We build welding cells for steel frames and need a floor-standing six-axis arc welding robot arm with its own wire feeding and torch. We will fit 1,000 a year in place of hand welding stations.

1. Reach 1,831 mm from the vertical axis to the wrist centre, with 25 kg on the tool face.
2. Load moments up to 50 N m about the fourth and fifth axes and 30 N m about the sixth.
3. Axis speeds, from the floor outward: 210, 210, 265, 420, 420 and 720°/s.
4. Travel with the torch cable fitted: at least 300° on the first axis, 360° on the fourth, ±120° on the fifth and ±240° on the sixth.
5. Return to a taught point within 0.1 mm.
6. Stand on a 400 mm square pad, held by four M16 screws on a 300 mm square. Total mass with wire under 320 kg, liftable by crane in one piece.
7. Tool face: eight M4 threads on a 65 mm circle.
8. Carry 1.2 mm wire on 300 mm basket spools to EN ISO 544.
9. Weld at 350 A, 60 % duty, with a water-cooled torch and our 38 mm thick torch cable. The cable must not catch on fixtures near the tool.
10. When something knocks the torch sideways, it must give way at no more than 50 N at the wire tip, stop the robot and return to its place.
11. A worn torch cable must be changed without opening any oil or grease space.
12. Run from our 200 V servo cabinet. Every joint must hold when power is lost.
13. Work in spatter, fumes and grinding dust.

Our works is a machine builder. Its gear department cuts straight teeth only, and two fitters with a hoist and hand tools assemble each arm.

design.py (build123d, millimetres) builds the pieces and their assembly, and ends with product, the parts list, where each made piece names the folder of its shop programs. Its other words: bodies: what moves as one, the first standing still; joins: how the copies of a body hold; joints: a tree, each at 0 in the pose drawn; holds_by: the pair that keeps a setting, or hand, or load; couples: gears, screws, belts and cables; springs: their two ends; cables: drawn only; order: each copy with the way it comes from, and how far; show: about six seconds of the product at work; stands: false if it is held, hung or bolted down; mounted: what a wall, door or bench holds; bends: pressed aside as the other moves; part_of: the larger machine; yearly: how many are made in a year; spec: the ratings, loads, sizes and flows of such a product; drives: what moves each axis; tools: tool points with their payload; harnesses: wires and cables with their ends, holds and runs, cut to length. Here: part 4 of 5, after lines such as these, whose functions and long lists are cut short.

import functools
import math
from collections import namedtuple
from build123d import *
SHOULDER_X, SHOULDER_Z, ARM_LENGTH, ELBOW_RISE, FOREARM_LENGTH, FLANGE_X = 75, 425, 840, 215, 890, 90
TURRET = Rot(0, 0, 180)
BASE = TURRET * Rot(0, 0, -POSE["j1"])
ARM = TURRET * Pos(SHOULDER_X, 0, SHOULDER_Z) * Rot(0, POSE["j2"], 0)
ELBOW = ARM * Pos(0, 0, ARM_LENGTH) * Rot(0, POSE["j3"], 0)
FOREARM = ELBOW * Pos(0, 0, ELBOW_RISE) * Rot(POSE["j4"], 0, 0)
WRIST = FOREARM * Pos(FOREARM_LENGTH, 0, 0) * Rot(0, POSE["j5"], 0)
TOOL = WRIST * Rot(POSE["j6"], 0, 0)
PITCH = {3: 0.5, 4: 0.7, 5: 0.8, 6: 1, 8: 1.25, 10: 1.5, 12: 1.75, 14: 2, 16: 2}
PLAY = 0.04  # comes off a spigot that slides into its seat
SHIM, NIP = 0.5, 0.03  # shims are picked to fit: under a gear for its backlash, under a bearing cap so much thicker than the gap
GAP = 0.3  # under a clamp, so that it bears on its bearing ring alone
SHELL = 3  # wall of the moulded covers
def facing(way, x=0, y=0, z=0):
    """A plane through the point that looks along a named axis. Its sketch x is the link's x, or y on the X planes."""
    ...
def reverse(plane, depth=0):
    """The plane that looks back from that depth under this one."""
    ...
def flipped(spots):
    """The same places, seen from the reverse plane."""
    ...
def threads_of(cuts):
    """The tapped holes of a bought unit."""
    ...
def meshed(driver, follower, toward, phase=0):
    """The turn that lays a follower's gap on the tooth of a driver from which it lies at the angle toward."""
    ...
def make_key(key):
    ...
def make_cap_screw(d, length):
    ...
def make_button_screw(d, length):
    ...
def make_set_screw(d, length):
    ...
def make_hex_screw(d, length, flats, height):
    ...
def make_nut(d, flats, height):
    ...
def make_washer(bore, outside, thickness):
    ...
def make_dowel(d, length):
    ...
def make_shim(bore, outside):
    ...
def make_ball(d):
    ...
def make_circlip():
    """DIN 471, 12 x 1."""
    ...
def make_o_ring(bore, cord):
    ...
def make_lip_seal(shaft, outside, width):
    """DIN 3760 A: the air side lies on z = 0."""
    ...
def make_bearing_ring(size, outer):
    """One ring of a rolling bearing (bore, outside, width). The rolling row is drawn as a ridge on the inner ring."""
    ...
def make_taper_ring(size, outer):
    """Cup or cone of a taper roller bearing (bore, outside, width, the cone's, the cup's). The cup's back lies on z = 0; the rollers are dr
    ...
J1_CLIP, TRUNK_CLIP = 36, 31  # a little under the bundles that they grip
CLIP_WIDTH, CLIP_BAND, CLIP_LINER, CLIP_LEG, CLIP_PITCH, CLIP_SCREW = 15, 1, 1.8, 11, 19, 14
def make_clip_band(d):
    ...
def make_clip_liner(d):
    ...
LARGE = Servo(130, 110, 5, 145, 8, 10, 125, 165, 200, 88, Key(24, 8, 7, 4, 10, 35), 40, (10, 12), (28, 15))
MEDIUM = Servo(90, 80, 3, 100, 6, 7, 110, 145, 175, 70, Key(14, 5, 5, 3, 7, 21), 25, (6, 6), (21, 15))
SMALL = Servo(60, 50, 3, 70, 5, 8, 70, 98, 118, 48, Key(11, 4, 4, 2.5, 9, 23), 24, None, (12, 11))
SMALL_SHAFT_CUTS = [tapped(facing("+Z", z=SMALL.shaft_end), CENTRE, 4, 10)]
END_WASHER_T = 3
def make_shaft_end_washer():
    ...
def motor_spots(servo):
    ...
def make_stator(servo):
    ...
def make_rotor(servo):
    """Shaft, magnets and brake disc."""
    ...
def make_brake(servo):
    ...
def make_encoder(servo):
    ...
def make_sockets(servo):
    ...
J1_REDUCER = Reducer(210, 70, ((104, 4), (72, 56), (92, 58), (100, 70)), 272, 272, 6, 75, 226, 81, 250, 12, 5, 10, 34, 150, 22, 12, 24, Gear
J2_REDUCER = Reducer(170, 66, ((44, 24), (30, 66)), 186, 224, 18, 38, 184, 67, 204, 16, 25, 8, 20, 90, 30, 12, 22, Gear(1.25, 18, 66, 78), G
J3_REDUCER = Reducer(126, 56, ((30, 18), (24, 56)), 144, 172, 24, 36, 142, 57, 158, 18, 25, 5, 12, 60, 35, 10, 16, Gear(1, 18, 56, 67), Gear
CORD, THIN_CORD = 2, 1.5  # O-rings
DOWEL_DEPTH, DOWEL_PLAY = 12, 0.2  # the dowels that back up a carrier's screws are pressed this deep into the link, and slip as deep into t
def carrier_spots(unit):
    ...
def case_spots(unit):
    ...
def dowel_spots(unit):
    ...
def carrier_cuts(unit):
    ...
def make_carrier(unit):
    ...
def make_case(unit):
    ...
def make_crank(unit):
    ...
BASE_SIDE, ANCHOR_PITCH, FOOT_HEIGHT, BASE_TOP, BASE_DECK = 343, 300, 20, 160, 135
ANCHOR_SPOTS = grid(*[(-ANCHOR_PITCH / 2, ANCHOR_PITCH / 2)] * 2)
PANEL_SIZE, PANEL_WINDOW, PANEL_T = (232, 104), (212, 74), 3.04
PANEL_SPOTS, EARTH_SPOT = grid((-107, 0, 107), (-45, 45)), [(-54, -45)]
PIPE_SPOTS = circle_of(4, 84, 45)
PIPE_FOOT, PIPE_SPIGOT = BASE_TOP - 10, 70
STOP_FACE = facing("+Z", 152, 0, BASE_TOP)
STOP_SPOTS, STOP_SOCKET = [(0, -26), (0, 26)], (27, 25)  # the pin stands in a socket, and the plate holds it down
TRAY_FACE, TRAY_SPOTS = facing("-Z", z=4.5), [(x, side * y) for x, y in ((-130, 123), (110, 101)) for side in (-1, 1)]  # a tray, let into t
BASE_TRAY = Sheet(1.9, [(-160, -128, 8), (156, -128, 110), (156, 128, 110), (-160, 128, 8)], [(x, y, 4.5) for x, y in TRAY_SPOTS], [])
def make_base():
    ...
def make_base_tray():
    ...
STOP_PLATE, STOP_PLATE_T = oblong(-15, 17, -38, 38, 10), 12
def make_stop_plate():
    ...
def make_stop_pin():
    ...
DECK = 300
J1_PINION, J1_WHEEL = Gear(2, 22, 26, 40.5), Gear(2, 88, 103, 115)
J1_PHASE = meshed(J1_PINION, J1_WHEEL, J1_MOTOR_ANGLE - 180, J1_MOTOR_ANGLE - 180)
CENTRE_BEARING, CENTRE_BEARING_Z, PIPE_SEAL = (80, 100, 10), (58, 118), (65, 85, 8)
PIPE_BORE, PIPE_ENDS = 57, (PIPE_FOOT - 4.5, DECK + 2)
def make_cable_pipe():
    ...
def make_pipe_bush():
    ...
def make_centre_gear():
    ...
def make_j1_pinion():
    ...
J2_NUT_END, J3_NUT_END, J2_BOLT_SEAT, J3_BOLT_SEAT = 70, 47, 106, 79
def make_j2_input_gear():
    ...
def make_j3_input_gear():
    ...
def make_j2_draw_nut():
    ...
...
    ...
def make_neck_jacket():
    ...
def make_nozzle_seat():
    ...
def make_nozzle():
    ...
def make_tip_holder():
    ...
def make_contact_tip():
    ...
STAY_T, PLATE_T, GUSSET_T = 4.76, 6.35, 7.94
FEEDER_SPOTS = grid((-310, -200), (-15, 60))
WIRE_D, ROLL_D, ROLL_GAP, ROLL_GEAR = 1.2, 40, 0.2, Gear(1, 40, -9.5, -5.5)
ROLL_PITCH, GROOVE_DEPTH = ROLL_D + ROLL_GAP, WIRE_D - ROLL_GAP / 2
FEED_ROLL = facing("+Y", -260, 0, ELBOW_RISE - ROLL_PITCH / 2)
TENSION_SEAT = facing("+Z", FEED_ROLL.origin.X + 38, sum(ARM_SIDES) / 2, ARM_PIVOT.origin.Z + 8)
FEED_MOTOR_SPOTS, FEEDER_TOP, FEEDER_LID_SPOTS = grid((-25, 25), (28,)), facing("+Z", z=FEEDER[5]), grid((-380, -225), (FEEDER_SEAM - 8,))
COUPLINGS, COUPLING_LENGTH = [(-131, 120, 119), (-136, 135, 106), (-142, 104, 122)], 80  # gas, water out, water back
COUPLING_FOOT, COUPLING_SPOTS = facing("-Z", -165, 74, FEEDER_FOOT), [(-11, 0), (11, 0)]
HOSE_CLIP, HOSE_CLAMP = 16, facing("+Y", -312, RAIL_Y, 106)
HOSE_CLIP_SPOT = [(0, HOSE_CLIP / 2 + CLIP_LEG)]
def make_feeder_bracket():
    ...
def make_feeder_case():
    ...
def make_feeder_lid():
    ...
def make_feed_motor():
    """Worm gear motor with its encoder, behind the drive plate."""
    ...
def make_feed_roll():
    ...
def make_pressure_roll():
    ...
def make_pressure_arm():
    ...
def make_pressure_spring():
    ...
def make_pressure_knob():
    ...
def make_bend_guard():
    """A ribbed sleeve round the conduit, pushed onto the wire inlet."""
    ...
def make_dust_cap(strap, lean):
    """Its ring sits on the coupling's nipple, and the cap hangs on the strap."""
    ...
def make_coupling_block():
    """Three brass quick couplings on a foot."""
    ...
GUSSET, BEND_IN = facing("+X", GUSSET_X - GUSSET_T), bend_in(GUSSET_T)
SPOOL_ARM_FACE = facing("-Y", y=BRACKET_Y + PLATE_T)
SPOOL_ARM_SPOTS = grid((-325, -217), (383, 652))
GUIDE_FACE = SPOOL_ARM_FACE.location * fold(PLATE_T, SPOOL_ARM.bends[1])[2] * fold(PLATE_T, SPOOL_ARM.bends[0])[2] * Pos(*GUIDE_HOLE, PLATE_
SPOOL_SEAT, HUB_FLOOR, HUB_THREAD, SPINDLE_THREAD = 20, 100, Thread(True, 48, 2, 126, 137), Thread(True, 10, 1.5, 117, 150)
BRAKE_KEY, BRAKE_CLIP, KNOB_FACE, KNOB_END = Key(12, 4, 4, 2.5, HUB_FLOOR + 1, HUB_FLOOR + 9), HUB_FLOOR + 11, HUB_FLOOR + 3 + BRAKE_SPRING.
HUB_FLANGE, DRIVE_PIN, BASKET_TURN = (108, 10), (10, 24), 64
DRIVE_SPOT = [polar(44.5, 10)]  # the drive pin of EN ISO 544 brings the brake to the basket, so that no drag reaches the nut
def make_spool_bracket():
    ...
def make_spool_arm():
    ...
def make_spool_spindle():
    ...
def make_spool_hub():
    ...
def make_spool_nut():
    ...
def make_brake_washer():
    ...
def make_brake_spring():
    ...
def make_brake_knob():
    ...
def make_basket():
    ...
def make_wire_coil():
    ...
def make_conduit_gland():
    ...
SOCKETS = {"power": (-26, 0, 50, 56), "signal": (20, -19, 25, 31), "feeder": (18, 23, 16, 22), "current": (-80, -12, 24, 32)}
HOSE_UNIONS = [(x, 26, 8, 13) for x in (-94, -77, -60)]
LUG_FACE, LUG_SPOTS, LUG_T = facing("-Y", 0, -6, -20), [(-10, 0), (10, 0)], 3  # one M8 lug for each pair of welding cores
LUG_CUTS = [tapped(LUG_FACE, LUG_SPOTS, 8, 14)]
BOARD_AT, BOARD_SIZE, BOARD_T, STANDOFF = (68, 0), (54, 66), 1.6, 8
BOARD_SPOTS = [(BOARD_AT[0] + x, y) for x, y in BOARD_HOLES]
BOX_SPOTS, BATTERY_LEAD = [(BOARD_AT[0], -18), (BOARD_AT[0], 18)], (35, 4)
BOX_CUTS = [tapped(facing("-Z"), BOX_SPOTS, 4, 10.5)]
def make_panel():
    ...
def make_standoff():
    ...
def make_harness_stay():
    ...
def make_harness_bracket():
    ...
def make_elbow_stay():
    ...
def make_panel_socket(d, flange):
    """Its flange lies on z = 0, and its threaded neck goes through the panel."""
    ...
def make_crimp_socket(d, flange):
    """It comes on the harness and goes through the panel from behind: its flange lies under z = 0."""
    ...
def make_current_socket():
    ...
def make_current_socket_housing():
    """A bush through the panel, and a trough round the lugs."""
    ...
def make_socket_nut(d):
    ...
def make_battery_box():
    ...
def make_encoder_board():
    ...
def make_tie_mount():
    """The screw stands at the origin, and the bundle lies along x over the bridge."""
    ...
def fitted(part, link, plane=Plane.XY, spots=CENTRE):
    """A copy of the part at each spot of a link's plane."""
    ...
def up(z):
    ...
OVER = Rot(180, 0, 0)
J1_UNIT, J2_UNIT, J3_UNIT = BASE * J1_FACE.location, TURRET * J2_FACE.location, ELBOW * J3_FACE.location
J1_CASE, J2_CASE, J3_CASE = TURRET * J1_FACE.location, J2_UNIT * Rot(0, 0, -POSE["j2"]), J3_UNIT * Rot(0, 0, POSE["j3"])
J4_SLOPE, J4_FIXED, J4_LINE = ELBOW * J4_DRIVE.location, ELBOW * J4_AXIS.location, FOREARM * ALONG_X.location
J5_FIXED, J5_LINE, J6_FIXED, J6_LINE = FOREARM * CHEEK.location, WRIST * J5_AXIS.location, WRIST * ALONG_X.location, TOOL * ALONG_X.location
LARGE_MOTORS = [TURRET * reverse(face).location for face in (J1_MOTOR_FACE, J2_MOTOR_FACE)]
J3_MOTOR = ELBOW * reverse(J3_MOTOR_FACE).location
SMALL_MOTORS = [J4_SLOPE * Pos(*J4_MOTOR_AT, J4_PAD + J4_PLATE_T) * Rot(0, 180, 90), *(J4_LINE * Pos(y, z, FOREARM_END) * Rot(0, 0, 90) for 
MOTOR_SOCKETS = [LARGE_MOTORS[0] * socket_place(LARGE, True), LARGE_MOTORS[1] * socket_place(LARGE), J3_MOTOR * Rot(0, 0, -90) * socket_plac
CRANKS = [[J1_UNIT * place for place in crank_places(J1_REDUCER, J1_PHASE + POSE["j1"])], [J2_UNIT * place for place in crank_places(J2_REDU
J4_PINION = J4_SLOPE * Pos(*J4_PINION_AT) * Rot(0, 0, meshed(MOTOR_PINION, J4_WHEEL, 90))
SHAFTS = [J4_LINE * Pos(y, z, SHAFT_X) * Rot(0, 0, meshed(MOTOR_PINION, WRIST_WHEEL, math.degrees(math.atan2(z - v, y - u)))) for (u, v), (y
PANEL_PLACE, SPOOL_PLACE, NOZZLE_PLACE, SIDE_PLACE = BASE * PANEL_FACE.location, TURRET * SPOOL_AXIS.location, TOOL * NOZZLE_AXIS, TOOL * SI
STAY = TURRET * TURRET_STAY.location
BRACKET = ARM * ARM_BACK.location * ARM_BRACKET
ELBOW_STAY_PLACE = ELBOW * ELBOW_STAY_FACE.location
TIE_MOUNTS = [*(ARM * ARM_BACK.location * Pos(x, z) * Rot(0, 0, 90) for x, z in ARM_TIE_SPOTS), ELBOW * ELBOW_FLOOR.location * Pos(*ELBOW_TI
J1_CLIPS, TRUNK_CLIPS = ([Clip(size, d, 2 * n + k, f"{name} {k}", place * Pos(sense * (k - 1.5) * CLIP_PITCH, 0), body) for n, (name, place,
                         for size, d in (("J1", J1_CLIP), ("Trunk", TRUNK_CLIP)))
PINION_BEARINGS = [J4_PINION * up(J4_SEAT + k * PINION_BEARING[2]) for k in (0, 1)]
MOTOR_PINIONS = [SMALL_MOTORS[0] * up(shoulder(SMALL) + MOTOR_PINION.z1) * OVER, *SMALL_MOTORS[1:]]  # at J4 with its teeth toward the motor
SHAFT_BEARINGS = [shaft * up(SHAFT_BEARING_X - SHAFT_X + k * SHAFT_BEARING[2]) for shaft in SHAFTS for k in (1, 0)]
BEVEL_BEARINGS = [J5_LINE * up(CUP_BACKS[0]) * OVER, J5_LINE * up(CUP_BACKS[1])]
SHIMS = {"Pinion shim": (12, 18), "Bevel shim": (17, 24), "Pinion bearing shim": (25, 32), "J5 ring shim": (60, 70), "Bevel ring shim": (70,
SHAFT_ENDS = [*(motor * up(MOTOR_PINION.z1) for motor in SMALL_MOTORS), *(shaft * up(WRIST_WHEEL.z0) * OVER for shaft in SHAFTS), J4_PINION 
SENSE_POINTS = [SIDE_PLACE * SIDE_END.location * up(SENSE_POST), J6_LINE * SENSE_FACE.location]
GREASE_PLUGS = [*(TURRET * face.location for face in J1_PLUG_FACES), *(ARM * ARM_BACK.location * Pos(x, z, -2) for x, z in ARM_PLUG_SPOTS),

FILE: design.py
OIL_PLUGS = [*(WRIST * OIL_FACE.location * Pos(spot) for spot in OIL_SPOTS), *(J5_FIXED * Pos(*spot, CHEEK_OUT + 3) for spot in LID_PLUG_SPOTS), FOREARM * WRIST_VENT_FACE.location]
FEED_ROLLS = [ELBOW * FEED_ROLL.location, ELBOW * up(ROLL_PITCH) * FEED_ROLL.location * Rot(0, 0, meshed(ROLL_GEAR, ROLL_GEAR, -90))]
TENSIONER, CURRENT_PLACE = ELBOW * TENSION_SEAT.location, PANEL_PLACE * Pos(*SOCKETS["current"][:2])
SQUEEZED, THIN_SQUEEZED = 0.4 * CORD, 0.4 * THIN_CORD  # an O-ring's middle, under the face of its groove

if __name__ == "__main__":
    cap, button = make_cap_screw, make_button_screw
    assembly = Compound(children=[
        BASE * make_base(),  # Base-1
        BASE * TRAY_FACE.location * make_base_tray(),  # Base tray-1
        *fitted(button(4, 8), BASE, TRAY_FACE.offset(BASE_TRAY.thickness), TRAY_SPOTS),  # Tray screw
        *fitted(make_washer(17, 30, 3), BASE, Plane.XY.offset(FOOT_HEIGHT), ANCHOR_SPOTS),  # Anchor washer
        *fitted(cap(16, FOOT_HEIGHT + 3), BASE, Plane.XY.offset(FOOT_HEIGHT + 3), ANCHOR_SPOTS),  # Anchor bolt
        BASE * up(PIPE_FOOT - SQUEEZED) * make_o_ring(PIPE_SPIGOT, CORD),  # Pipe foot seal-1
        BASE * make_cable_pipe(),  # Cable pipe-1
        *[BASE * place * make_pipe_bush() for place in (up(PIPE_ENDS[0]) * OVER, up(PIPE_ENDS[1]))],  # Pipe bush
        *fitted(cap(4, 10), BASE, Plane.XY.offset(PIPE_FOOT + 5), PIPE_SPOTS),  # Pipe screw
        BASE * STOP_FACE.location * make_stop_plate(),  # Stop plate-1
        BASE * STOP_FACE.location * make_stop_pin(),  # Stop pin-1
        *fitted(cap(8, 25), BASE, STOP_FACE.offset(STOP_PLATE_T), STOP_SPOTS),  # Stop screw
        PANEL_PLACE * make_panel(),  # Panel-1
        *fitted(button(5, 10), PANEL_PLACE * up(PANEL_T), spots=PANEL_SPOTS),  # Panel screw
        *fitted(make_washer(5.3, 10, 1), PANEL_PLACE * up(PANEL_T), spots=EARTH_SPOT),  # Earth washer
        *fitted(button(5, 12), PANEL_PLACE * up(PANEL_T + 1), spots=EARTH_SPOT),  # Earth screw
        PANEL_PLACE * Pos(*SOCKETS["power"][:2]) * make_crimp_socket(*SOCKETS["power"][2:]),  # Power socket-1
        PANEL_PLACE * Pos(*SOCKETS["signal"][:2], PANEL_T) * make_panel_socket(*SOCKETS["signal"][2:]),  # Signal socket-1
        PANEL_PLACE * Pos(*SOCKETS["feeder"][:2]) * make_crimp_socket(*SOCKETS["feeder"][2:]),  # Feeder socket-1
        CURRENT_PLACE * make_current_socket(),  # Current socket-1
        CURRENT_PLACE * make_current_socket_housing(),  # Current socket housing-1
        CURRENT_PLACE * up(PANEL_T) * make_socket_nut(SOCKETS["current"][2]),  # Current socket nut-1
        *fitted(button(8, 16), CURRENT_PLACE, LUG_FACE.offset(LUG_T), LUG_SPOTS),  # Lug screw
        *[PANEL_PLACE * Pos(x, y, PANEL_T) * make_panel_socket(d, flange) for x, y, d, flange in HOSE_UNIONS],  # Hose union
        PANEL_PLACE * Pos(*SOCKETS["power"][:2], PANEL_T) * make_socket_nut(SOCKETS["power"][2]),  # Power socket nut-1
        PANEL_PLACE * Pos(*SOCKETS["signal"][:2]) * OVER * make_socket_nut(SOCKETS["signal"][2]),  # Signal socket nut-1
        *[place * make_socket_nut(16) for place in (PANEL_PLACE * Pos(*SOCKETS["feeder"][:2], PANEL_T), TURRET * GUIDE_FACE * up(-PLATE_T) * OVER)],  # Socket nut
        *[PANEL_PLACE * Pos(x, y) * OVER * Rot(0, 0, 30) * make_socket_nut(d) for x, y, d, _ in HOSE_UNIONS],  # Union nut
        PANEL_PLACE * up(PANEL_T) * make_battery_box(),  # Battery box-1
        *fitted(button(4, 12), PANEL_PLACE * OVER, spots=BOX_SPOTS),  # Battery box screw
        PANEL_PLACE * Pos(*BOARD_AT, -STANDOFF) * OVER * make_encoder_board(),  # Encoder board-1
        *fitted(make_standoff(), PANEL_PLACE * up(PANEL_T) * OVER, spots=BOARD_SPOTS),  # Standoff
        *fitted(cap(3, 8), PANEL_PLACE * up(-STANDOFF - BOARD_T) * OVER, spots=BOARD_SPOTS),  # Board screw
        STAY * make_harness_stay(),  # Harness stay-1
        *fitted(button(5, 12), STAY * up(STAY_T), spots=STAY_HOLES),  # Stay screw
        *[clip.place * make_clip_band(clip.d) for clip in J1_CLIPS],  # J1 clip band
        *[clip.place * make_clip_liner(clip.d) for clip in J1_CLIPS],  # J1 clip liner
        *[clip.place * Pos(0, clip.d / 2 + CLIP_LEG, 2 * CLIP_BAND) * button(6, CLIP_SCREW) for clip in J1_CLIPS],  # J1 clip screw
        *[clip.place * make_clip_band(clip.d) for clip in TRUNK_CLIPS],  # Trunk clip band
        *[clip.place * make_clip_liner(clip.d) for clip in TRUNK_CLIPS],  # Trunk clip liner
        *[clip.place * Pos(0, clip.d / 2 + CLIP_LEG, 2 * CLIP_BAND) * button(6, CLIP_SCREW) for clip in TRUNK_CLIPS],  # Trunk clip screw
        *[place * make_tie_mount() for place in TIE_MOUNTS],  # Tie mount
        *[place * up(3) * button(5, 10) for place in TIE_MOUNTS],  # Tie mount screw

        J1_UNIT * make_carrier(J1_REDUCER),  # J1 carrier-1
        J1_CASE * make_case(J1_REDUCER),  # J1 case-1
        *[place * make_crank(J1_REDUCER) for place in CRANKS[0]],  # J1 crank
        J1_UNIT * up(SQUEEZED) * make_o_ring(J1_REDUCER.seal, CORD),  # J1 carrier seal-1
        J1_CASE * up(J1_REDUCER.flange_z1 + SQUEEZED) * make_o_ring(J1_REDUCER.spigot, CORD),  # J1 case seal-1
        *fitted(cap(12, 40), BASE, facing("-Z", z=BASE_DECK), carrier_spots(J1_REDUCER)),  # J1 carrier screw
        *fitted(cap(10, 50), TURRET, TURRET_UNDER.offset(J1_REDUCER.grip), case_spots(J1_REDUCER)),  # J1 case screw
        J1_CASE * Rot(0, 0, J1_PHASE) * make_centre_gear(),  # Centre gear-1
        *[J1_UNIT * up(z) * make_bearing_ring(CENTRE_BEARING, True) for z in CENTRE_BEARING_Z],  # Centre bearing outer ring
        *[J1_UNIT * up(z) * make_bearing_ring(CENTRE_BEARING, False) for z in CENTRE_BEARING_Z],  # Centre bearing inner ring
        TURRET * up(PIPE_SEAL_Z + PIPE_SEAL[2]) * OVER * make_lip_seal(*PIPE_SEAL),  # Pipe seal-1
        TURRET * make_turret(),  # Turret-1
        *fitted(cap(12, 20), TURRET, TURRET_UNDER, STRIKER_SPOT),  # Striker screw
        TURRET * EYE_FACE.location * Rot(0, 0, 20) * make_eyebolt(),  # Eyebolt-1
        *[place * make_washer(8.2, 12, 1) for place in GREASE_PLUGS],  # Grease plug ring
        *[place * up(1) * button(8, 10) for place in GREASE_PLUGS],  # Grease plug
        *[motor * make_stator(LARGE) for motor in LARGE_MOTORS],  # Large stator
        *[motor * make_rotor(LARGE) for motor in LARGE_MOTORS],  # Large rotor
        *[motor * make_brake(LARGE) for motor in LARGE_MOTORS],  # Large brake
        *[motor * make_encoder(LARGE) for motor in LARGE_MOTORS],  # Large encoder
        *[place * make_sockets(LARGE) for place in MOTOR_SOCKETS[:2]],  # Large sockets
        *[motor * make_key(LARGE.key) for motor in LARGE_MOTORS],  # Large key
        *[motor * up(SQUEEZED) * make_o_ring(LARGE.pilot, CORD) for motor in LARGE_MOTORS],  # Large motor seal
        *[screw for motor in LARGE_MOTORS for screw in fitted(cap(8, 20), motor, facing("-Z", z=-LARGE.flange), motor_spots(LARGE))],  # Large motor screw
        LARGE_MOTORS[0] * make_j1_pinion(),  # J1 pinion-1
        LARGE_MOTORS[0] * up(J1_PINION.z1) * make_washer(10.5, 30, 2.5),  # Pinion washer-1
        LARGE_MOTORS[0] * up(J1_PINION.z1 + 2.5) * make_nut(10, 16, 8.4),  # Pinion nut-1
        TURRET * make_turret_cover(),  # Turret cover-1
        *[screw for plane, spots in COVER_SCREWS for screw in fitted(button(5, 12), TURRET, plane, spots)],  # Turret cover screw

        J2_UNIT * make_carrier(J2_REDUCER),  # J2 carrier-1
        J2_CASE * make_case(J2_REDUCER),  # J2 case-1
        *[place * make_crank(J2_REDUCER) for place in CRANKS[1]],  # J2 crank
        J2_UNIT * up(SQUEEZED) * make_o_ring(J2_REDUCER.seal, CORD),  # J2 carrier seal-1
        J2_CASE * up(J2_REDUCER.flange_z1 + SQUEEZED) * make_o_ring(J2_REDUCER.spigot, CORD),  # J2 case seal-1
        *fitted(cap(12, 40), J2_UNIT, facing("-Z", z=-24), carrier_spots(J2_REDUCER)),  # J2 carrier screw
        *fitted(make_dowel(J2_REDUCER.dowel, 2 * DOWEL_DEPTH), J2_UNIT * up(-DOWEL_DEPTH), spots=dowel_spots(J2_REDUCER)),  # J2 dowel
        *fitted(cap(8, 35), J2_CASE, facing("-Z", z=J2_REDUCER.flange_z0), case_spots(J2_REDUCER)),  # J2 case screw
        LARGE_MOTORS[1] * make_j2_draw_nut(),  # J2 draw nut-1
        LARGE_MOTORS[1] * make_j2_input_gear(),  # J2 input gear-1
        LARGE_MOTORS[1] * up(J2_BOLT_SEAT) * cap(5, 45),  # J2 gear bolt-1
        ARM * make_lower_arm(),  # Lower arm-1
        ARM * BUFFER_FACE.location * make_buffer(),  # Buffer-1
        ARM * BUFFER_FACE.location * make_buffer_sleeve(),  # Buffer sleeve-1
        ARM * BUFFER_FACE.location * up(9) * cap(12, 25),  # Buffer screw-1
        BRACKET * make_harness_bracket(),  # Harness bracket-1
        *fitted(button(5, 12), ARM, ARM_BACK.offset(STAY_T), ARM_BRACKET_SPOTS),  # Harness bracket screw
        ARM * ARM_BACK.location * make_arm_cover(),  # Arm cover-1
        *fitted(button(5, 10), ARM, ARM_BACK.offset(SHELL), ARM_COVER_SPOTS),  # Arm cover screw

        J3_UNIT * make_carrier(J3_REDUCER),  # J3 carrier-1
        J3_CASE * make_case(J3_REDUCER),  # J3 case-1
        *[place * make_crank(J3_REDUCER) for place in CRANKS[2]],  # J3 crank
        J3_UNIT * up(SQUEEZED) * make_o_ring(J3_REDUCER.seal, CORD),  # J3 carrier seal-1
        J3_CASE * up(J3_REDUCER.flange_z1 + SQUEEZED) * make_o_ring(J3_REDUCER.spigot, CORD),  # J3 case seal-1
        J3_UNIT * up(-J3_WEB - J3_PLATE_T) * make_j3_screw_plate(),  # J3 screw plate-1
        *fitted(cap(10, 35), J3_UNIT, facing("-Z", z=-J3_WEB - J3_PLATE_T), carrier_spots(J3_REDUCER)),  # J3 carrier screw
        *fitted(make_dowel(J3_REDUCER.dowel, 2 * DOWEL_DEPTH), J3_UNIT * up(-DOWEL_DEPTH), spots=dowel_spots(J3_REDUCER)),  # J3 dowel
        *fitted(cap(5, 20), J3_CASE, facing("-Z", z=J3_REDUCER.flange_z0), case_spots(J3_REDUCER)),  # J3 case screw
        ELBOW * make_elbow_casing(),  # Elbow casing-1
        J3_MOTOR * make_stator(MEDIUM),  # Medium stator-1
        J3_MOTOR * make_rotor(MEDIUM),  # Medium rotor-1
        J3_MOTOR * make_brake(MEDIUM),  # Medium brake-1
        J3_MOTOR * make_encoder(MEDIUM),  # Medium encoder-1
        MOTOR_SOCKETS[2] * make_sockets(MEDIUM),  # Medium sockets-1
        J3_MOTOR * make_key(MEDIUM.key),  # Medium key-1
        J3_MOTOR * up(SQUEEZED) * make_o_ring(MEDIUM.pilot, CORD),  # Medium motor seal-1
        *fitted(cap(6, 16), J3_MOTOR, facing("-Z", z=-MEDIUM.flange), motor_spots(MEDIUM)),  # Medium motor screw
        J3_MOTOR * make_j3_draw_nut(),  # J3 draw nut-1
        J3_MOTOR * make_j3_input_gear(),  # J3 input gear-1
        J3_MOTOR * up(J3_BOLT_SEAT) * cap(4, 40),  # J3 gear bolt-1
        ELBOW * CAP_FACE.location * make_elbow_cap(),  # Elbow cap-1
        *fitted(button(4, 10), ELBOW, CAP_FACE.offset(SHELL), CAP_SPOTS),  # Elbow cap screw
        ELBOW * CAP_FACE.location * Pos(AIR_PORT) * Rot(0, 0, 108) * make_air_elbow(),  # Air elbow-1
        ELBOW * CAP_FACE.location * Pos(BLIND_PORT) * make_port_plug(),  # Port plug-1
        ELBOW * SERVICE_FACE.location * make_grommet(),  # Grommet-1
        *[ELBOW * face.location * cap(6, 10) for face in SPARE_FACES],  # Spare screw

        *[J4_FIXED * up(J4_BEARING_X + k * J4_BEARING[2]) * make_bearing_ring(J4_BEARING, True) for k in (0, 1)],  # J4 bearing outer ring
        *[J4_LINE * up(J4_BEARING_X + k * J4_BEARING[2]) * make_bearing_ring(J4_BEARING, False) for k in (0, 1)],  # J4 bearing inner ring
        J4_FIXED * up(J4_BEARING_END) * make_shim(*SHIMS["J4 bearing shim"]),  # J4 bearing shim-1
        J4_LINE * up(J4_BEARING_X - SHIM) * make_shim(*SHIMS["J4 ring shim"]),  # J4 ring shim-1
        J4_FIXED * make_j4_retainer(),  # J4 retainer-1
        *fitted(cap(4, 16), J4_FIXED * up(RETAINER_END - 4.5), spots=RETAINER_SPOTS),  # Retainer screw
        J4_FIXED * up(RETAINER_END) * OVER * make_lip_seal(*J4_SEAL),  # J4 seal-1
        J4_LINE * make_j4_spindle(),  # J4 spindle-1
        J4_LINE * make_j4_hypoid_ring(),  # J4 hypoid ring-1
        *fitted(cap(4, 16), J4_LINE, facing("-Z", z=SLEEVE_FLOOR + 7.5), flipped(RING_SPOTS)),  # J4 ring screw
        J4_LINE * make_j4_sleeve(),  # J4 sleeve-1
        *fitted(cap(6, 110), J4_LINE, facing("-Z", z=SLEEVE_FLOOR), flipped(FOREARM_SPOTS)),  # Forearm bolt
        J4_FIXED * make_bulkhead(),  # Bulkhead-1
        *fitted(button(4, 12), ELBOW, BULKHEAD_FACE.offset(6), flipped(BULKHEAD_SPOTS)),  # Bulkhead screw
        *[place * make_lip_seal(*J5_SEAL) for place in (J4_FIXED * up(BULKHEAD_X - 6), J5_FIXED * up(CHEEK_IN))],  # Oil seal
        J4_PINION * make_j4_hypoid_pinion(),  # J4 hypoid pinion-1
        J4_PINION * make_key(J4_KEY),  # J4 key-1
        J4_PINION * make_j4_wheel(),  # J4 wheel-1
        *[place * make_bearing_ring(PINION_BEARING, True) for place in PINION_BEARINGS],  # Pinion bearing outer ring
        *[place * make_bearing_ring(PINION_BEARING, False) for place in PINION_BEARINGS],  # Pinion bearing inner ring
        *[place * up(-SHIM) * make_shim(*SHIMS["Pinion shim"]) for place in (PINION_BEARINGS[0], *(shaft * up(SHAFT_SHOULDER) for shaft in SHAFTS))],  # Pinion shim
        J4_PINION * up(J4_TOP) * make_shim(*SHIMS["Pinion bearing shim"]),  # Pinion bearing shim-1
        ELBOW * J4_KEEPER_FACE.location * make_j4_keeper(),  # J4 keeper-1
        *fitted(button(4, 16), ELBOW, J4_KEEPER_FACE.offset(J4_KEEPER.thickness), J4_KEEPER_SPOTS),  # J4 keeper screw
        *fitted(make_dowel(4, 16), J4_SLOPE * up(J4_PAD - 8), spots=J4_DOWELS),  # J4 plate dowel

        J4_SLOPE * make_j4_motor_plate(),  # J4 motor plate-1
        *fitted(cap(4, 30), J4_SLOPE, J4_PLATE_TOP, J4_PLATE_SPOTS),  # J4 plate screw
        *[motor * make_stator(SMALL) for motor in SMALL_MOTORS],  # Small stator
        *[motor * make_rotor(SMALL) for motor in SMALL_MOTORS],  # Small rotor
        *[motor * make_brake(SMALL) for motor in SMALL_MOTORS],  # Small brake
        *[motor * make_encoder(SMALL) for motor in SMALL_MOTORS],  # Small encoder
        *[place * make_sockets(SMALL) for place in MOTOR_SOCKETS[3:]],  # Small sockets
        *[motor * make_key(SMALL.key) for motor in SMALL_MOTORS],  # Small key
        *[motor * up(THIN_SQUEEZED) * make_o_ring(SMALL.pilot, THIN_CORD) for motor in SMALL_MOTORS],  # Small motor seal
        *[place * make_motor_pinion() for place in MOTOR_PINIONS],  # Motor pinion
        *[place * make_shaft_end_washer() for place in SHAFT_ENDS],  # Shaft end washer
        *[place * up(END_WASHER_T) * button(4, 12) for place in SHAFT_ENDS],  # Shaft end screw
        *[screw for motor in SMALL_MOTORS for screw in fitted(cap(5, 16), motor, facing("-Z", z=-SMALL.flange), motor_spots(SMALL))],  # Small motor screw
        J4_SLOPE * make_j4_cover(),  # J4 cover-1
        *[J4_SLOPE * plane.location * button(4, 10) for plane in J4_COVER_SCREWS],  # J4 cover screw
        J4_FIXED * up(ELBOW_BACK - PANEL_T) * make_rear_plate(),  # Rear plate-1
        J4_FIXED * make_guide_pipe(),  # Guide pipe-1
        ELBOW * BULKHEAD_FACE.offset(6).location * make_wrist_cable_stay(),  # Wrist cable stay-1
        *fitted(button(4, 8), ELBOW, BULKHEAD_FACE.offset(6 + WRIST_STAY_T), WRIST_STAY_SPOTS),  # Wrist stay screw
        *fitted(button(4, 10), ELBOW, REAR_FACE.offset(PANEL_T), flipped(REAR_SPOTS)),  # Rear plate screw
        ELBOW_STAY_PLACE * make_elbow_stay(),  # Elbow stay-1
        *fitted(cap(5, 16), ELBOW_STAY_PLACE * up(STAY_T), spots=ELBOW_STAY_HOLES),  # Elbow stay screw

        FOREARM * make_forearm(),  # Forearm-1
        FOREARM * reverse(CROSS_WALL, GUIDE_BUSH_T).location * make_lip_seal(*GUIDE_SEAL),  # Guide seal-1
        FOREARM * CROSS_WALL.location * make_guide_bush(),  # Guide bush-1
        FOREARM * HATCH_FACE.location * make_hatch_gasket(),  # Hatch gasket-1
        FOREARM * HATCH_FACE.offset(GASKET_SQUEEZED).location * make_hatch(),  # Hatch-1
        *fitted(button(4, 10), FOREARM, HATCH_FACE.offset(GASKET_SQUEEZED + HATCH.thickness), HATCH_SPOTS),  # Hatch screw
        J4_LINE * make_wrist_plate(),  # Wrist plate-1
        FOREARM * make_wrist_body(),  # Wrist body-1
        *fitted(make_dowel(4, 26), J4_LINE * up(FOREARM_END - 6), spots=WRIST_DOWELS),  # Wrist dowel
        *fitted(cap(5, 35), J4_LINE * up(WRIST_ROOT + WRIST_FLANGE_T), spots=WRIST_SPOTS),  # Wrist screw
        *[place * make_bearing_ring(SHAFT_BEARING, True) for place in SHAFT_BEARINGS],  # Shaft bearing outer ring
        *[place * make_bearing_ring(SHAFT_BEARING, False) for place in SHAFT_BEARINGS],  # Shaft bearing inner ring
        *[shaft * make_key(WRIST_KEY) for shaft in SHAFTS],  # Wrist key
        *[shaft * make_wrist_wheel() for shaft in SHAFTS],  # Wrist wheel
        *[shaft * up(NEEDLE_X - SHAFT_X) * make_washer(NEEDLE[0] + PLAY, *NEEDLE[1:]) for shaft in SHAFTS],  # Needle bearing
        SHAFTS[0] * make_hypoid_pinion(J5_HEAD),  # J5 hypoid pinion-1
        SHAFTS[1] * make_hypoid_pinion(J6_HEAD),  # J6 hypoid pinion-1
        J4_LINE * up(SHAFT_BEARING_X - KEEPER_T) * make_keeper_plate(),  # Keeper plate-1
        *fitted(button(4, 16), FOREARM, GEAR_POCKET.offset(GAP + KEEPER_T), KEEPER_SPOTS),  # Keeper screw
        J5_FIXED * up(J5_BEARING_Z) * make_bearing_ring(J5_BEARING, True),  # J5 bearing outer ring-1
        J5_LINE * up(J5_BEARING_Z) * make_bearing_ring(J5_BEARING, False),  # J5 bearing inner ring-1
        J5_FIXED * make_j5_clamp(),  # J5 clamp-1
        *fitted(button(4, 10), J5_FIXED * up(GEAR_FLOOR + 3), spots=CLAMP_SPOTS),  # J5 clamp screw
        J5_LINE * make_j5_hub(),  # J5 hub-1
        J5_LINE * up(HUB_FACE + THIN_SQUEEZED) * make_o_ring(HUB_SEAL, THIN_CORD),  # Hub seal-1
        *fitted(make_washer(4.1, 7.2, 1), J5_LINE * up(HUB_SCREW_SEAT), spots=HUB_SPOTS),  # Hub screw seal
        *fitted(cap(4, 14), J5_LINE * up(HUB_SCREW_SEAT + 1), spots=HUB_SPOTS),  # Hub screw
        J5_LINE * up(GEAR_FLOOR) * make_shim(*SHIMS["J5 ring shim"]),  # J5 ring shim-1
        J5_LINE * make_j5_hypoid_ring(),  # J5 hypoid ring-1
        *fitted(cap(4, 16), J5_LINE * up(J5_RING_SEAT), spots=J5_RING_SPOTS),  # J5 ring screw
        *[place * make_taper_ring(BEVEL_BEARING, True) for place in BEVEL_BEARINGS],  # Bevel bearing outer ring
        *[place * make_taper_ring(BEVEL_BEARING, False) for place in BEVEL_BEARINGS],  # Bevel bearing inner ring
        J5_LINE * make_bevel_spacer(),  # Bevel spacer-1
        *[J5_LINE * up(z) * make_shim(*SHIMS["Bevel shim"]) for z in (HUB_FACE - SHIM, CONE_BACK)],  # Bevel shim
        J5_LINE * make_bevel_pinion(),  # Bevel pinion-1
        J5_LINE * make_j6_hypoid_ring(),  # J6 hypoid ring-1
        J5_LINE * up(J6_HUB_TOP) * make_washer(6.6, 22, 2),  # Bevel washer-1
        J5_LINE * up(J6_HUB_TOP + 2) * button(6, 12),  # Bevel screw-1
        J5_FIXED * make_wrist_lid(),  # Wrist lid-1
        J5_FIXED * up(CHEEK_OUT - THIN_SQUEEZED) * make_o_ring(GEAR_ROOM, THIN_CORD),  # Lid seal-1
        *fitted(button(4, 10), J5_FIXED * up(CHEEK_OUT + 3), spots=LID_SPOTS),  # Lid screw
        WRIST * make_tilt_housing(),  # Tilt housing-1
        *fitted(cap(4, 18), WRIST, TILT_FACE.offset(-4.5), flipped(TILT_SPOTS)),  # Tilt screw
        *[place * make_washer(6.2, 10, 1) for place in OIL_PLUGS],  # Oil plug ring
        *[place * up(1) * button(6, 10) for place in OIL_PLUGS],  # Oil plug
        J6_FIXED * up(J6_BACK_SEAL_X) * make_lip_seal(*J6_BACK_SEAL),  # J6 back seal-1
        J6_FIXED * up(J6_BEARING_X) * make_bearing_ring(J6_BEARING, True),  # J6 bearing outer ring-1
        J6_LINE * up(J6_BEARING_X) * make_bearing_ring(J6_BEARING, False),  # J6 bearing inner ring-1
        J6_FIXED * up(J6_BEARING_X + J6_BEARING[2]) * make_shim(*SHIMS["J6 bearing shim"]),  # J6 bearing shim-1
        J6_LINE * up(J6_BEARING_X - SHIM) * make_shim(*SHIMS["Bevel ring shim"]),  # Bevel ring shim-1
        J6_LINE * make_bevel_ring(),  # Bevel ring-1
        *fitted(cap(3, 20), J6_LINE, facing("-Z", z=46), BEVEL_SPOTS),  # Bevel ring screw
        J6_LINE * make_tool_flange(),  # Tool flange-1
        J6_FIXED * make_j6_cap(),  # J6 cap-1
        J6_FIXED * up(CAP_FRONT) * OVER * make_lip_seal(*J6_SEAL),  # J6 seal-1
        *fitted(cap(4, 25), J6_FIXED * up(CAP_FRONT - 4.5), spots=J6_CAP_SPOTS),  # J6 cap screw

        J6_LINE * Pos(*TOOL_DOWEL[0], FLANGE_X - 6.5) * make_dowel(4, 10),  # Tool dowel-1
        J6_LINE * Pos(*MOUNT_DOWEL[0], FLANGE_X + 1.5) * make_dowel(4, 28),  # Mount dowel-1
        J6_LINE * make_wear_sleeve(),  # Wear sleeve-1
        J6_LINE * make_insulator(),  # Insulator-1
        J6_LINE * make_tool_plate(),  # Tool plate-1
        SIDE_PLACE * make_side_plate(),  # Side plate-1
        *fitted(cap(4, 20), J6_LINE, facing("-Z", z=PLATE_X + 5), SIDE_SPOTS),  # Side plate screw
        SIDE_PLACE * make_sensor_disc(),  # Sensor disc-1
        *fitted(button(5, 20), SIDE_PLACE * OVER, spots=DISC_SPOTS),  # Disc screw
        J6_LINE * make_mount_foot(),  # Mount foot-1
        J6_LINE * FOOT_PIN.offset(-7.5).location * make_dowel(4, 10),  # Foot pin-1
        J6_LINE * make_screw_insulator(),  # Screw insulator-1
        J6_LINE * make_pressure_ring(),  # Pressure ring-1
        *fitted(cap(4, 45), J6_LINE * up(HEAD_X), spots=TOOL_SPOTS),  # Mount screw
        J6_LINE * make_torch_mount(),  # Torch mount-1
        *[J6_LINE * face.location * button(4, 10) for face in FOOT_SCREWS],  # Foot screw
        J6_LINE * up(SPRING_X) * make_mount_spring(),  # Mount spring-1
        J6_LINE * make_neck_holder(),  # Neck holder-1
        J6_LINE * Pos(*HOLDER_PIN[0], HOLDER_BACK) * make_dowel(4, 26),  # Holder pin-1
        J6_LINE * make_cable_end(),  # Cable end-1
        J6_LINE * make_cable_end_sleeve(),  # Cable end sleeve-1
        *[J6_LINE * face.location * make_set_screw(4, 6) for face in CABLE_LOCKS],  # Cable end screw
        *fitted(make_crash_switch(), J6_LINE, spots=SWITCH_SPOTS),  # Crash switch
        J6_LINE * make_seat_ring(),  # Seat ring-1
        *fitted(make_ball(BALL_D), J6_LINE * up(BALL_X), spots=BALL_SPOTS),  # Seat ball
        J6_LINE * Pos(*RING_DOWEL[0], CAP_THREAD.z1 - 4) * make_dowel(3, 10),  # Seat ring dowel-1
        *fitted(cap(4, 25), J6_LINE * up(RING_FRONT), spots=RING_SCREW_SPOTS),  # Seat ring screw
        J6_LINE * make_mount_cap(),  # Mount cap-1
        J6_LINE * make_boot(),  # Boot-1
        J6_LINE * make_grip_sleeve(),  # Grip sleeve-1
        TOOL * make_neck(),  # Neck-1
        TOOL * make_neck_insulation(),  # Neck insulation-1
        TOOL * make_neck_jacket(),  # Neck jacket-1
        *[J6_LINE * up(x) * make_o_ring(NECK_SEAL, THIN_CORD) for x in NECK_SEAL_X],  # Neck seal
        J6_LINE * make_neck_collar(),  # Neck collar-1
        J6_LINE * make_neck_nut(),  # Neck nut-1
        SIDE_PLACE * SIDE_END.location * make_sense_post(),  # Sense post-1
        *[place * up(0.8) * button(4, 5) for place in SENSE_POINTS],  # Sense screw
        NOZZLE_PLACE * make_nozzle_seat(),  # Nozzle seat-1
        NOZZLE_PLACE * make_tip_holder(),  # Tip holder-1
        NOZZLE_PLACE * make_contact_tip(),  # Contact tip-1
        NOZZLE_PLACE * make_nozzle(),  # Nozzle-1

        ELBOW * SHELF_FACE.location * make_feeder_bracket(),  # Feeder bracket-1
        *fitted(cap(8, 20), ELBOW, SHELF_FACE.offset(STAY_T), SHELF_SPOTS),  # Feeder bracket screw
        ELBOW * make_feeder_case(),  # Feeder case-1
        ELBOW * make_feeder_lid(),  # Feeder lid-1
        ELBOW * make_bend_guard(),  # Bend guard-1
        ELBOW * make_feed_motor(),  # Feed motor-1
        *fitted(cap(5, 16), ELBOW, FEED_ROLL.offset(-10), FEED_MOTOR_SPOTS),  # Feed motor screw
        *fitted(button(4, 12), ELBOW, FEEDER_TOP, FEEDER_LID_SPOTS),  # Feeder lid screw
        FEED_ROLLS[0] * make_feed_roll(),  # Feed roll-1
        FEED_ROLLS[1] * make_pressure_roll(),  # Pressure roll-1
        ELBOW * make_pressure_arm(),  # Pressure arm-1
        TENSIONER * make_pressure_spring(),  # Pressure spring-1
        TENSIONER * make_pressure_knob(),  # Pressure knob-1
        ELBOW * make_coupling_block(),  # Coupling block-1
        ELBOW * facing("-X", *COUPLINGS[1]).location * up(2) * Rot(0, 0, 90) * make_dust_cap(66, -5),  # Blue dust cap-1
        ELBOW * facing("-X", *COUPLINGS[0]).location * up(2) * Rot(0, 0, 90) * make_dust_cap(54, 30),  # Red dust cap-1
        *fitted(button(6, 14), ELBOW, COUPLING_FOOT.offset(STAY_T), COUPLING_SPOTS),  # Coupling screw
        ELBOW * HOSE_CLAMP.location * make_clip_band(HOSE_CLIP),  # Hose clip band-1
        ELBOW * HOSE_CLAMP.location * make_clip_liner(HOSE_CLIP),  # Hose clip liner-1
        *fitted(button(6, 10), ELBOW, HOSE_CLAMP.offset(2 * CLIP_BAND), HOSE_CLIP_SPOT),  # Hose clip screw
        *fitted(cap(6, 20), ELBOW, reverse(SHELF_FACE), flipped(FEEDER_SPOTS)),  # Feeder screw
        TURRET * GUSSET.location * make_spool_bracket(),  # Spool bracket-1
        *fitted(cap(8, 20), TURRET * up(DECK + GUSSET_T), spots=LEDGE_SPOTS),  # Spool bracket screw
        TURRET * SPOOL_ARM_FACE.location * make_spool_arm(),  # Spool arm-1
        *fitted(make_washer(8.4, 16, 1.6), TURRET, reverse(SPOOL_ARM_FACE), flipped(SPOOL_ARM_SPOTS)),  # Spool arm washer
        *fitted(make_hex_screw(8, 25, 13, 5.3), TURRET, reverse(SPOOL_ARM_FACE, 1.6), flipped(SPOOL_ARM_SPOTS)),  # Spool arm screw
        *fitted(make_nut(8, 13, 6.8), TURRET, SPOOL_ARM_FACE.offset(PLATE_T + GUSSET_T), SPOOL_ARM_SPOTS),  # Spool arm nut
        TURRET * GUIDE_FACE * make_conduit_gland(),  # Conduit gland-1
        SPOOL_PLACE * make_spool_spindle(),  # Spool spindle-1
        SPOOL_PLACE * up(-PLATE_T) * OVER * cap(10, 20),  # Spindle screw-1
        SPOOL_PLACE * Rot(0, 0, BASKET_TURN) * make_spool_hub(),  # Spool hub-1
        SPOOL_PLACE * Rot(0, 0, BASKET_TURN) * Pos(*DRIVE_SPOT[0], SPOOL_SEAT - HUB_FLANGE[1]) * make_dowel(*DRIVE_PIN),  # Drive pin-1
        SPOOL_PLACE * make_spool_nut(),  # Spool nut-1
        SPOOL_PLACE * make_key(BRAKE_KEY),  # Brake key-1
        SPOOL_PLACE * make_brake_washer(),  # Brake washer-1
        SPOOL_PLACE * up(BRAKE_CLIP) * make_circlip(),  # Circlip-1
        SPOOL_PLACE * up(HUB_FLOOR + 3) * make_brake_spring(),  # Brake spring-1
        SPOOL_PLACE * Rot(0, 0, 50) * make_brake_knob(),  # Brake knob-1
        SPOOL_PLACE * up(SPOOL_SEAT) * Rot(0, 0, BASKET_TURN) * make_basket(),  # Basket-1
        SPOOL_PLACE * up(SPOOL_SEAT) * make_wire_coil(),  # Wire coil-1
    ])


# ---------------------------------------------------------------- product
def at(link, *point):
    return [round(v, 3) for v in (link * Pos(*point or (0, 0, 0))).position]


def way(link, *direction):
    return [round(v, 6) for v in ((link * Pos(*direction or (0, 0, 1))).position - link.position).normalized()]


def each(name, last, first=1):
    return [f"{name}-{k}" for k in range(first, last + 1)]


def named(*items):
    """Copies from names, lists of them, and names without a number for the first copy."""
    return [name if name[-1].isdigit() else name + "-1" for item in items for name in ([item] if isinstance(item, str) else item)]


YELLOW, BLACK, GRAPHITE = "#f7d308 paint", "#1b1b1d paint", "#3c3d42 paint"
GEAR_STEEL, SHAFT_STEEL, SHEET_STEEL, CAST_ALLOY, BAR_ALLOY = "case-hardening steel 16MnCr5", "alloy steel 42CrMo4", "mild steel S235", "aluminium A356", "aluminium 6061-T6"
MADE = {
    ("cast iron", BLACK): ["Base"],
    ("ductile iron", YELLOW): ["Turret", "Lower arm"],
    (CAST_ALLOY, YELLOW): ["Elbow casing", "Forearm"],
    (CAST_ALLOY, GRAPHITE): ["Wrist body", "Tilt housing"],
    (GEAR_STEEL, "ground steel"): ["Centre gear", "J1 pinion", "J2 input gear", "J3 input gear", "Motor pinion", "J4 wheel", "Wrist wheel"],
    (SHAFT_STEEL, "blackened steel"): ["Cable pipe", "Stop pin", "J2 draw nut", "J3 draw nut", "Buffer sleeve", "J4 retainer", "J4 spindle", "J4 sleeve", "J5 hub", "J5 clamp", "Bevel spacer", "Tool flange", "Spool spindle",
                                       "Shaft end washer", "Keeper plate", "J4 keeper", "Pressure ring", "J3 screw plate", "Seat ring", "Neck holder", "Brake washer"],
    (SHEET_STEEL, BLACK): ["Base tray", "Stop plate", "Panel", "Rear plate", "Wrist cable stay"],
    ("structural steel S355", BLACK): ["Feeder bracket", "Spool bracket", "Spool arm", "Harness stay", "Harness bracket", "Elbow stay"],
    (SHEET_STEEL, YELLOW): ["Hatch"],
    ("stainless steel 304", "stainless steel"): ["Guide pipe"],
    (BAR_ALLOY, "aluminium"): ["Bulkhead", "J4 motor plate", "Tool plate", "Side plate", "Mount foot"],
    (BAR_ALLOY, GRAPHITE): ["Wrist plate", "Wrist lid", "J6 cap"],
    (BAR_ALLOY, "#77747a anodised aluminium"): ["Torch mount"],
    (BAR_ALLOY, "#26262a anodised aluminium"): ["Mount cap"],
    (BAR_ALLOY, "#c9a878 anodised aluminium"): ["Sensor disc"],
    ("ABS V0", "#f7d308 plastic"): ["Turret cover", "Arm cover", "Elbow cap"],
    ("ABS V0", "#222327 plastic"): ["J4 cover"],
    ("acetal (POM)", "#26262a plastic"): ["Wear sleeve", "Pipe bush", "Guide bush", "Grip sleeve", "Spool hub", "Spool nut"],
    ("acetal (POM)", "#d8321e plastic"): ["Brake knob"],
    ("phenolic laminate", "#9a7a68 plastic"): ["Insulator", "Screw insulator"],
    ("rubber NBR", "black rubber"): ["Buffer", "Boot", "Hatch gasket"],
    ("brass C360", "brass"): ["Tip holder"],
    ("copper", "copper"): ["Contact tip", "Nozzle"],
    ("spring steel", "spring steel"): ["Mount spring", "Brake spring"],
    ("FR4", "green plastic"): ["Encoder board"]}
TURNED_THREADS = {"Torch mount": [CAP_THREAD], "Mount cap": [CAP_THREAD._replace(male=False, z0=CAP_SEAT, z1=196)], "Neck holder": [NUT_THREAD],
                  "Nozzle": [NOZZLE_THREAD._replace(male=False, z0=47, z1=61)], "Spool hub": [HUB_THREAD], "Spool nut": [HUB_THREAD._replace(male=False, z0=HUB_THREAD.z0 - 1.5)],
                  "Tip holder": [HOLDER_THREAD], "Contact tip": [TIP_THREAD], "Spool spindle": [SPINDLE_THREAD]}
# Cap screws are of class 12.9, button screws 10.9. Those in metal, save plugs and terminals, get threadlocker, and gear rooms' joints without an O-ring flange sealant; neither is listed as a join
STANDARD = {
    "ISO7089 M16": ["Anchor washer"], "ISO7089 M8": ["Spool arm washer"], "ISO7089 M5": ["Earth washer"], "ISO4032 M8": ["Spool arm nut"], "ISO4032 M10": ["Pinion nut"], "ISO4017 M8x25": ["Spool arm screw"], "BALL 8": ["Seat ball"],
    "ISO4762 M12x40": ["J1 carrier screw", "J2 carrier screw"], "ISO4762 M12x25": ["Buffer screw"], "ISO4762 M12x20": ["Striker screw"],
    "ISO4762 M10x50": ["J1 case screw"], "ISO4762 M10x35": ["J3 carrier screw"], "ISO4762 M10x20": ["Spindle screw"],
    "ISO4762 M8x35": ["J2 case screw"], "ISO4762 M8x25": ["Stop screw"], "ISO4762 M8x20": ["Large motor screw", "Feeder bracket screw", "Spool bracket screw"],
    "ISO4762 M6x110": ["Forearm bolt"], "ISO4762 M6x20": ["Feeder screw"], "ISO4762 M6x16": ["Medium motor screw"], "ISO4762 M6x10": ["Spare screw"],
    "ISO4762 M5x45": ["J2 gear bolt"], "ISO4762 M5x35": ["Wrist screw"], "ISO4762 M5x20": ["J3 case screw"], "ISO4762 M5x16": ["Small motor screw", "Feed motor screw", "Elbow stay screw"],
    "ISO4762 M4x45": ["Mount screw"], "ISO4762 M4x40": ["J3 gear bolt"], "ISO4762 M4x30": ["J4 plate screw"], "ISO4762 M4x25": ["J6 cap screw", "Seat ring screw"], "ISO4762 M4x20": ["Side plate screw"], "ISO4762 M4x18": ["Tilt screw"],
    "ISO4762 M4x16": ["Retainer screw", "J4 ring screw", "J5 ring screw"], "ISO4762 M4x14": ["Hub screw"], "ISO4762 M4x10": ["Pipe screw"],
    "ISO4762 M3x20": ["Bevel ring screw"], "ISO4762 M3x8": ["Board screw"],
    "ISO7380 M8x16": ["Lug screw"], "ISO7380 M8x10": ["Grease plug"], "ISO7380 M6x14": ["Coupling screw", "J1 clip screw", "Trunk clip screw"], "ISO7380 M6x12": ["Bevel screw"], "ISO7380 M6x10": ["Oil plug", "Hose clip screw"], "ISO7380 M5x20": ["Disc screw"],
    "ISO7380 M5x12": ["Turret cover screw", "Stay screw", "Harness bracket screw", "Earth screw"], "ISO7380 M5x10": ["Panel screw", "Tie mount screw", "Arm cover screw"],
    "ISO7380 M4x16": ["Keeper screw", "J4 keeper screw"], "ISO7380 M4x12": ["Bulkhead screw", "Feeder lid screw", "Battery box screw", "Shaft end screw"],
    "ISO7380 M4x10": ["Elbow cap screw", "J4 cover screw", "Rear plate screw", "J5 clamp screw", "Lid screw", "Hatch screw", "Foot screw"], "ISO4026 M4x6": ["Cable end screw"], "ISO7380 M4x8": ["Wrist stay screw", "Tray screw"], "ISO7380 M4x5": ["Sense screw"],
    "ISO2338 12x24": ["J2 dowel"], "ISO2338 10x24": ["J3 dowel", "Drive pin"], "ISO2338 4x28": ["Mount dowel"], "ISO2338 4x26": ["Wrist dowel", "Holder pin"], "ISO2338 4x16": ["J4 plate dowel"], "ISO2338 4x10": ["Tool dowel", "Foot pin"],
    "ISO2338 3x10": ["Seat ring dowel"],
    "ORING 70x2": ["Pipe foot seal"], "ORING 116x2": ["J1 carrier seal"], "ORING 226x2": ["J1 case seal"], "ORING 150x2": ["J2 carrier seal"], "ORING 184x2": ["J2 case seal"], "ORING 110x2": ["J3 carrier seal", "Large motor seal"],
    "ORING 142x2": ["J3 case seal"], "ORING 80x2": ["Medium motor seal"], "ORING 50x1.5": ["Small motor seal"], "ORING 87x1.5": ["Hub seal"], "ORING 112x1.5": ["Lid seal"]}


def axial(thread):
    return {"male": thread.male, "d": thread.d, "pitch": thread.pitch, "from": [0, 0, thread.z0], "to": [0, 0, thread.z1]}


def neck_thread(d, male=True):
    return [axial(Thread(male, d, 1.5 if d > 8 else 1, 0, -14 if male else 4))]


def front_thread(socket):
    return [axial(Thread(True, SOCKETS[socket][2], 1.5, 0, 12))]


def bought(name, grams, finish="ground steel", material="steel", threads=()):
    return {"bought": name, "grams": grams, "finish": finish, "material": material, **({"threads": threads} if threads else {})}


def motor_pieces(size, servo, name, grams):
    tip = [axial(Thread(True, servo.tip[0], PITCH[servo.tip[0]], servo.shaft_end, servo.shaft_end + servo.tip[1]))] if servo.tip else threads_of(SMALL_SHAFT_CUTS)
    return {f"{size} stator": bought(name, 0.56 * grams, BLACK), f"{size} rotor": bought(name, 0.24 * grams, threads=tip), f"{size} brake": bought(name, 0.15 * grams, BLACK),
            f"{size} encoder": bought(name, 0.04 * grams, "#c0281e plastic", "PBT-GF30"), f"{size} sockets": bought(name, 0.01 * grams, "black plastic", "PBT-GF30")}


def reducer_pieces(axis, unit, name, carrier, case, crank):
    return {f"{axis} carrier": bought(name, carrier, threads=threads_of(carrier_cuts(unit))), f"{axis} case": bought(name, case, BLACK), f"{axis} crank": bought(name, crank)}


def hypoid_pieces(axis, ratio, ring, pinion, cuts=()):
    name = f"lapped hypoid reducer set {ratio} to 1"
    return {f"{axis} hypoid ring": bought(name, ring), f"{axis} hypoid pinion": bought(name, pinion, threads=threads_of(cuts))}


def bearing_pieces(place, name, grams):
    return {f"{place} bearing outer ring": bought(name, 0.55 * grams, material="bearing steel"), f"{place} bearing inner ring": bought(name, 0.45 * grams, material="bearing steel")}


FEEDER_NAME, SPOOL_NAME = "robot wire feeder 500 A with 42 V 100 W gear motor, encoder and 24 V gas valve", "welding wire 1.2 on basket spool BS 300"
NECK_NAME, CABLE_NAME = "water-cooled robot torch neck, 22 degrees, 500 A, with insulated jacket", "end fitting of the water-cooled torch cable, 500 A, with two control cores"
CURRENT_NAME = "insulated panel socket for welding current, EN 60974-12 with 13 mm pin, 400 A, for two M8 lugs"
pieces = {
    **{name: {"folder": name.lower().replace(" ", "_"), "material": material, "finish": finish} for (material, finish), names in MADE.items() for name in names},
    **{name: {"bought": size} for size, names in STANDARD.items() for name in names},
    **motor_pieces("Large", LARGE, "AC servomotor 130 frame, 200 V 2.7 kW, 12 N m, 5000 rpm, with brake and absolute encoder", 12500),
    **motor_pieces("Medium", MEDIUM, "AC servomotor 90 frame, 200 V 1 kW, 4 N m, 6500 rpm, with brake and absolute encoder", 5000),
    **motor_pieces("Small", SMALL, "AC servomotor 60 frame, 200 V 400 W, 1.3 N m, 6000 rpm, with brake and absolute encoder", 1500),
    **reducer_pieces("J1", J1_REDUCER, "hollow cycloidal reducer with main bearings, 1470 N m, 68 pins", 12500, 10500, 470),
    **reducer_pieces("J2", J2_REDUCER, "cycloidal reducer with main bearings, 1600 N m, 42 pins", 9600, 3450, 510),
    **reducer_pieces("J3", J3_REDUCER, "cycloidal reducer with main bearings, 600 N m, 45 pins", 4500, 1800, 250),
    **bearing_pieces("Centre", "deep groove ball bearing 6816, 80 x 100 x 10", 150),
    **bearing_pieces("J4", "angular contact ball bearing 71822, 110 x 140 x 16", 500),
    **bearing_pieces("Pinion", "angular contact ball bearing 7201 B, 12 x 32 x 10, 40 degrees, 7.6 kN", 36),
    **bearing_pieces("Shaft", "angular contact ball bearing 7301 B, 12 x 37 x 12, 40 degrees, 10.6 kN", 60),

    **bearing_pieces("Bevel", "taper roller bearing 30203, 17 x 40 x 13.25, 19 kN", 75),
    **bearing_pieces("J5", "crossed roller bearing 60 x 90 x 13, 24.3 kN", 300),
    **bearing_pieces("J6", "slim crossed roller bearing 70 x 86 x 8, 10 kN", 105),
    **{name: bought("rotary shaft seal {} x {} x {}, type A, nbr".format(*size), size[0] // 3, "black rubber", "rubber") for name, size in (("Pipe seal", PIPE_SEAL), ("J4 seal", J4_SEAL), ("Oil seal", J5_SEAL), ("J6 seal", J6_SEAL), ("J6 back seal", J6_BACK_SEAL), ("Guide seal", GUIDE_SEAL))},
    **{f"{name} key": bought(f"parallel key DIN 6885 A {key.width} x {key.height} x {key.z1 - key.z0:g}", 0.0073 * key.width * key.height * (key.z1 - key.z0))
       for name, key in (("Large", LARGE.key), ("Medium", MEDIUM.key), ("Small", SMALL.key), ("J4", J4_KEY), ("Wrist", WRIST_KEY), ("Brake", BRAKE_KEY))},
    **{name: bought(f"shim ring {bore} x {outside} x {SHIM}, picked in steps of 0.02", 0.003 * (outside ** 2 - bore ** 2)) for name, (bore, outside) in SHIMS.items()},
    # The hypoid and bevel sets are matched pairs from a gear cutter, and no closed units; they are drawn without teeth, the bevels to their pitch cones
    **hypoid_pieces("J4", J4_HYPOID, 1900, 80, J4_PINION_CUTS),
    **hypoid_pieces("J5", J5_HYPOID, 400, 400, PINION_SHAFT_CUTS),
    **hypoid_pieces("J6", J6_HYPOID, 240, 420, PINION_SHAFT_CUTS),
    "Bevel pinion": bought("lapped spiral bevel gearbox set 1 to 1", 380, threads=threads_of(CROSS_SHAFT_CUTS)),
    "Bevel ring": bought("lapped spiral bevel gearbox set 1 to 1", 430),
    "Needle bearing": bought("drawn cup needle bearing HK2216, 22 x 28 x 16, 13 kN", 24, material="bearing steel"),
    "Hub screw seal": bought("bonded seal M4, 4.1 x 7.2 x 1, nitrile lip in a steel ring", 0.2, "zinc steel"),
    "Pinion washer": bought("large washer ISO 7093 M10", 12, "zinc steel"),
    "Bevel washer": bought("extra large washer ISO 7094 M6", 5, "zinc steel"),
    "Circlip": {**bought("shaft circlip DIN 471 12 x 1, groove 11.5 x 1.1", 0.5, "blackened steel", "spring steel"), "flexible": True},
    "Grease plug ring": bought("flat sealing ring DIN 7603 8 x 12 x 1, copper, for M8", 0.5, "copper", "copper"),
    "Oil plug ring": bought("flat sealing ring DIN 7603 6 x 10 x 1, copper, for M6", 0.4, "copper", "copper"),
    "Cable end": bought(CABLE_NAME, 380, "brass", "brass"),
    "Cable end sleeve": bought(CABLE_NAME, 55, "black plastic", "PBT-GF30"),
    "Crash switch": bought("precision plunger switch M5, 24 V 20 mA, closed while pressed, with leads", 3, "stainless steel", "stainless steel", [axial(Thread(True, 5, PITCH[5], HOLDER_BACK, HOLDER_FACE - 0.5))]),
    "Neck": bought(NECK_NAME, 300, "copper", "copper", [{**axial(HOLDER_THREAD), "male": False, "from": at(NOZZLE_AXIS, 0, 0, NECK_TAIL), "to": at(NOZZLE_AXIS, 0, 0, NECK_TAIL - NECK_TAP)}]),
    "Neck insulation": bought(NECK_NAME, 15, "#d8d0b8 plastic", "mica"),
    "Neck jacket": bought(NECK_NAME, 115, "stainless steel", "stainless steel"),
    "Neck collar": bought(NECK_NAME, 9, "stainless steel", "stainless steel"),
    "Neck seal": bought(NECK_NAME, 0.2, "black rubber", "rubber FKM"),
    "Neck nut": bought(NECK_NAME, 215, "nickel", "brass", [axial(NUT_THREAD._replace(male=False, z0=296, z1=313)), *threads_of(NECK_NUT_CUTS)]),
    "Nozzle seat": bought(NECK_NAME, 50, "nickel", "brass", [axial(NOZZLE_THREAD)]),
    "Sense post": bought("insulating terminal post M4 with brass ends", 3, "black plastic", "brass", [axial(Thread(True, 4, PITCH[4], 0, -7)), *threads_of(SENSE_POST_CUTS)]),
    "Anchor bolt": {**bought("floor anchor screw M16", 75, "blackened steel", threads=[axial(Thread(True, 16, 2, 0, -FOOT_HEIGHT - 3))]), "hosted": True},  # it goes on 130 into the floor
    "Eyebolt": bought("eye bolt DIN 580 M10", 110, "zinc steel", threads=[axial(Thread(True, 10, 1.5, 0, -17))]),
    "Standoff": bought("self-clinching standoff M3 x 11", 2, "zinc steel", threads=[axial(Thread(False, 3, 0.5, 0, PANEL_T + STANDOFF))]),
    "Tie mount": bought("screw-on cable tie mount, heavy duty", 2, "black plastic", "PA6"),
    **{f"{size} clip {part}": bought(f"P-clip DIN 3016 {d} mm, band {CLIP_WIDTH} wide, rubber-lined steel, M6", share * d, finish, material)
       for size, d in (("J1", J1_CLIP), ("Trunk", TRUNK_CLIP), ("Hose", HOSE_CLIP)) for part, share, finish, material in (("band", 0.6, "blackened steel", "steel"), ("liner", 0.13, "black rubber", "rubber EPDM"))},
    "Grommet": bought("split cable grommet for a 32 mm hole, bore 26", 12, "black rubber", "rubber NBR"),
    "Air elbow": bought("swivel push-in elbow M8, with blanking plug", 20, "black plastic", "PA6", [axial(Thread(True, 8, PITCH[8], 0, -8))]),
    "Port plug": bought("threaded blanking plug M8", 3, "#f3eccb plastic", "PA6", [axial(Thread(True, 8, PITCH[8], 0, -8))]),
    **{f"{colour} dust cap": bought(f"{colour.lower()} coupling dust cap with strap", 4, f"{shade} plastic", "TPE") for colour, shade in (("Blue", "#1f6fc0"), ("Red", "#e0361e"))},
    "Power socket": bought("heavy-duty circular crimp connector for rear mounting, 250 V, 8 poles of 40 A and 28 of 16 A", 190, "nickel", "zinc", front_thread("power")),
    "Signal socket": bought("M23 panel connector, 17 poles", 45, "nickel", "zinc", neck_thread(25)),
    "Feeder socket": bought("M17 crimp connector for rear mounting, 10 poles", 25, "nickel", "zinc", front_thread("feeder")),
    "Current socket": bought(CURRENT_NAME, 130, "brass", "brass", threads_of(LUG_CUTS)),
    "Current socket housing": bought(CURRENT_NAME, 30, "black plastic", "PA6-GF30", front_thread("current")),
    "Hose union": bought("bulkhead hose nipple M8 x 1 for hose 6 x 4", 8, "brass", "brass", neck_thread(8)),
    **{name: bought(f"gland lock nut M{d}", 0.4 * d, "nickel", "brass", neck_thread(d, False)) for name, d in (("Power socket nut", 50), ("Signal socket nut", 25), ("Current socket nut", 24), ("Socket nut", 16), ("Union nut", 8))},
    "Battery box": bought("battery box with four C cells, 6 V, with leads", 380, "black plastic", "ABS", threads_of(BOX_CUTS)),
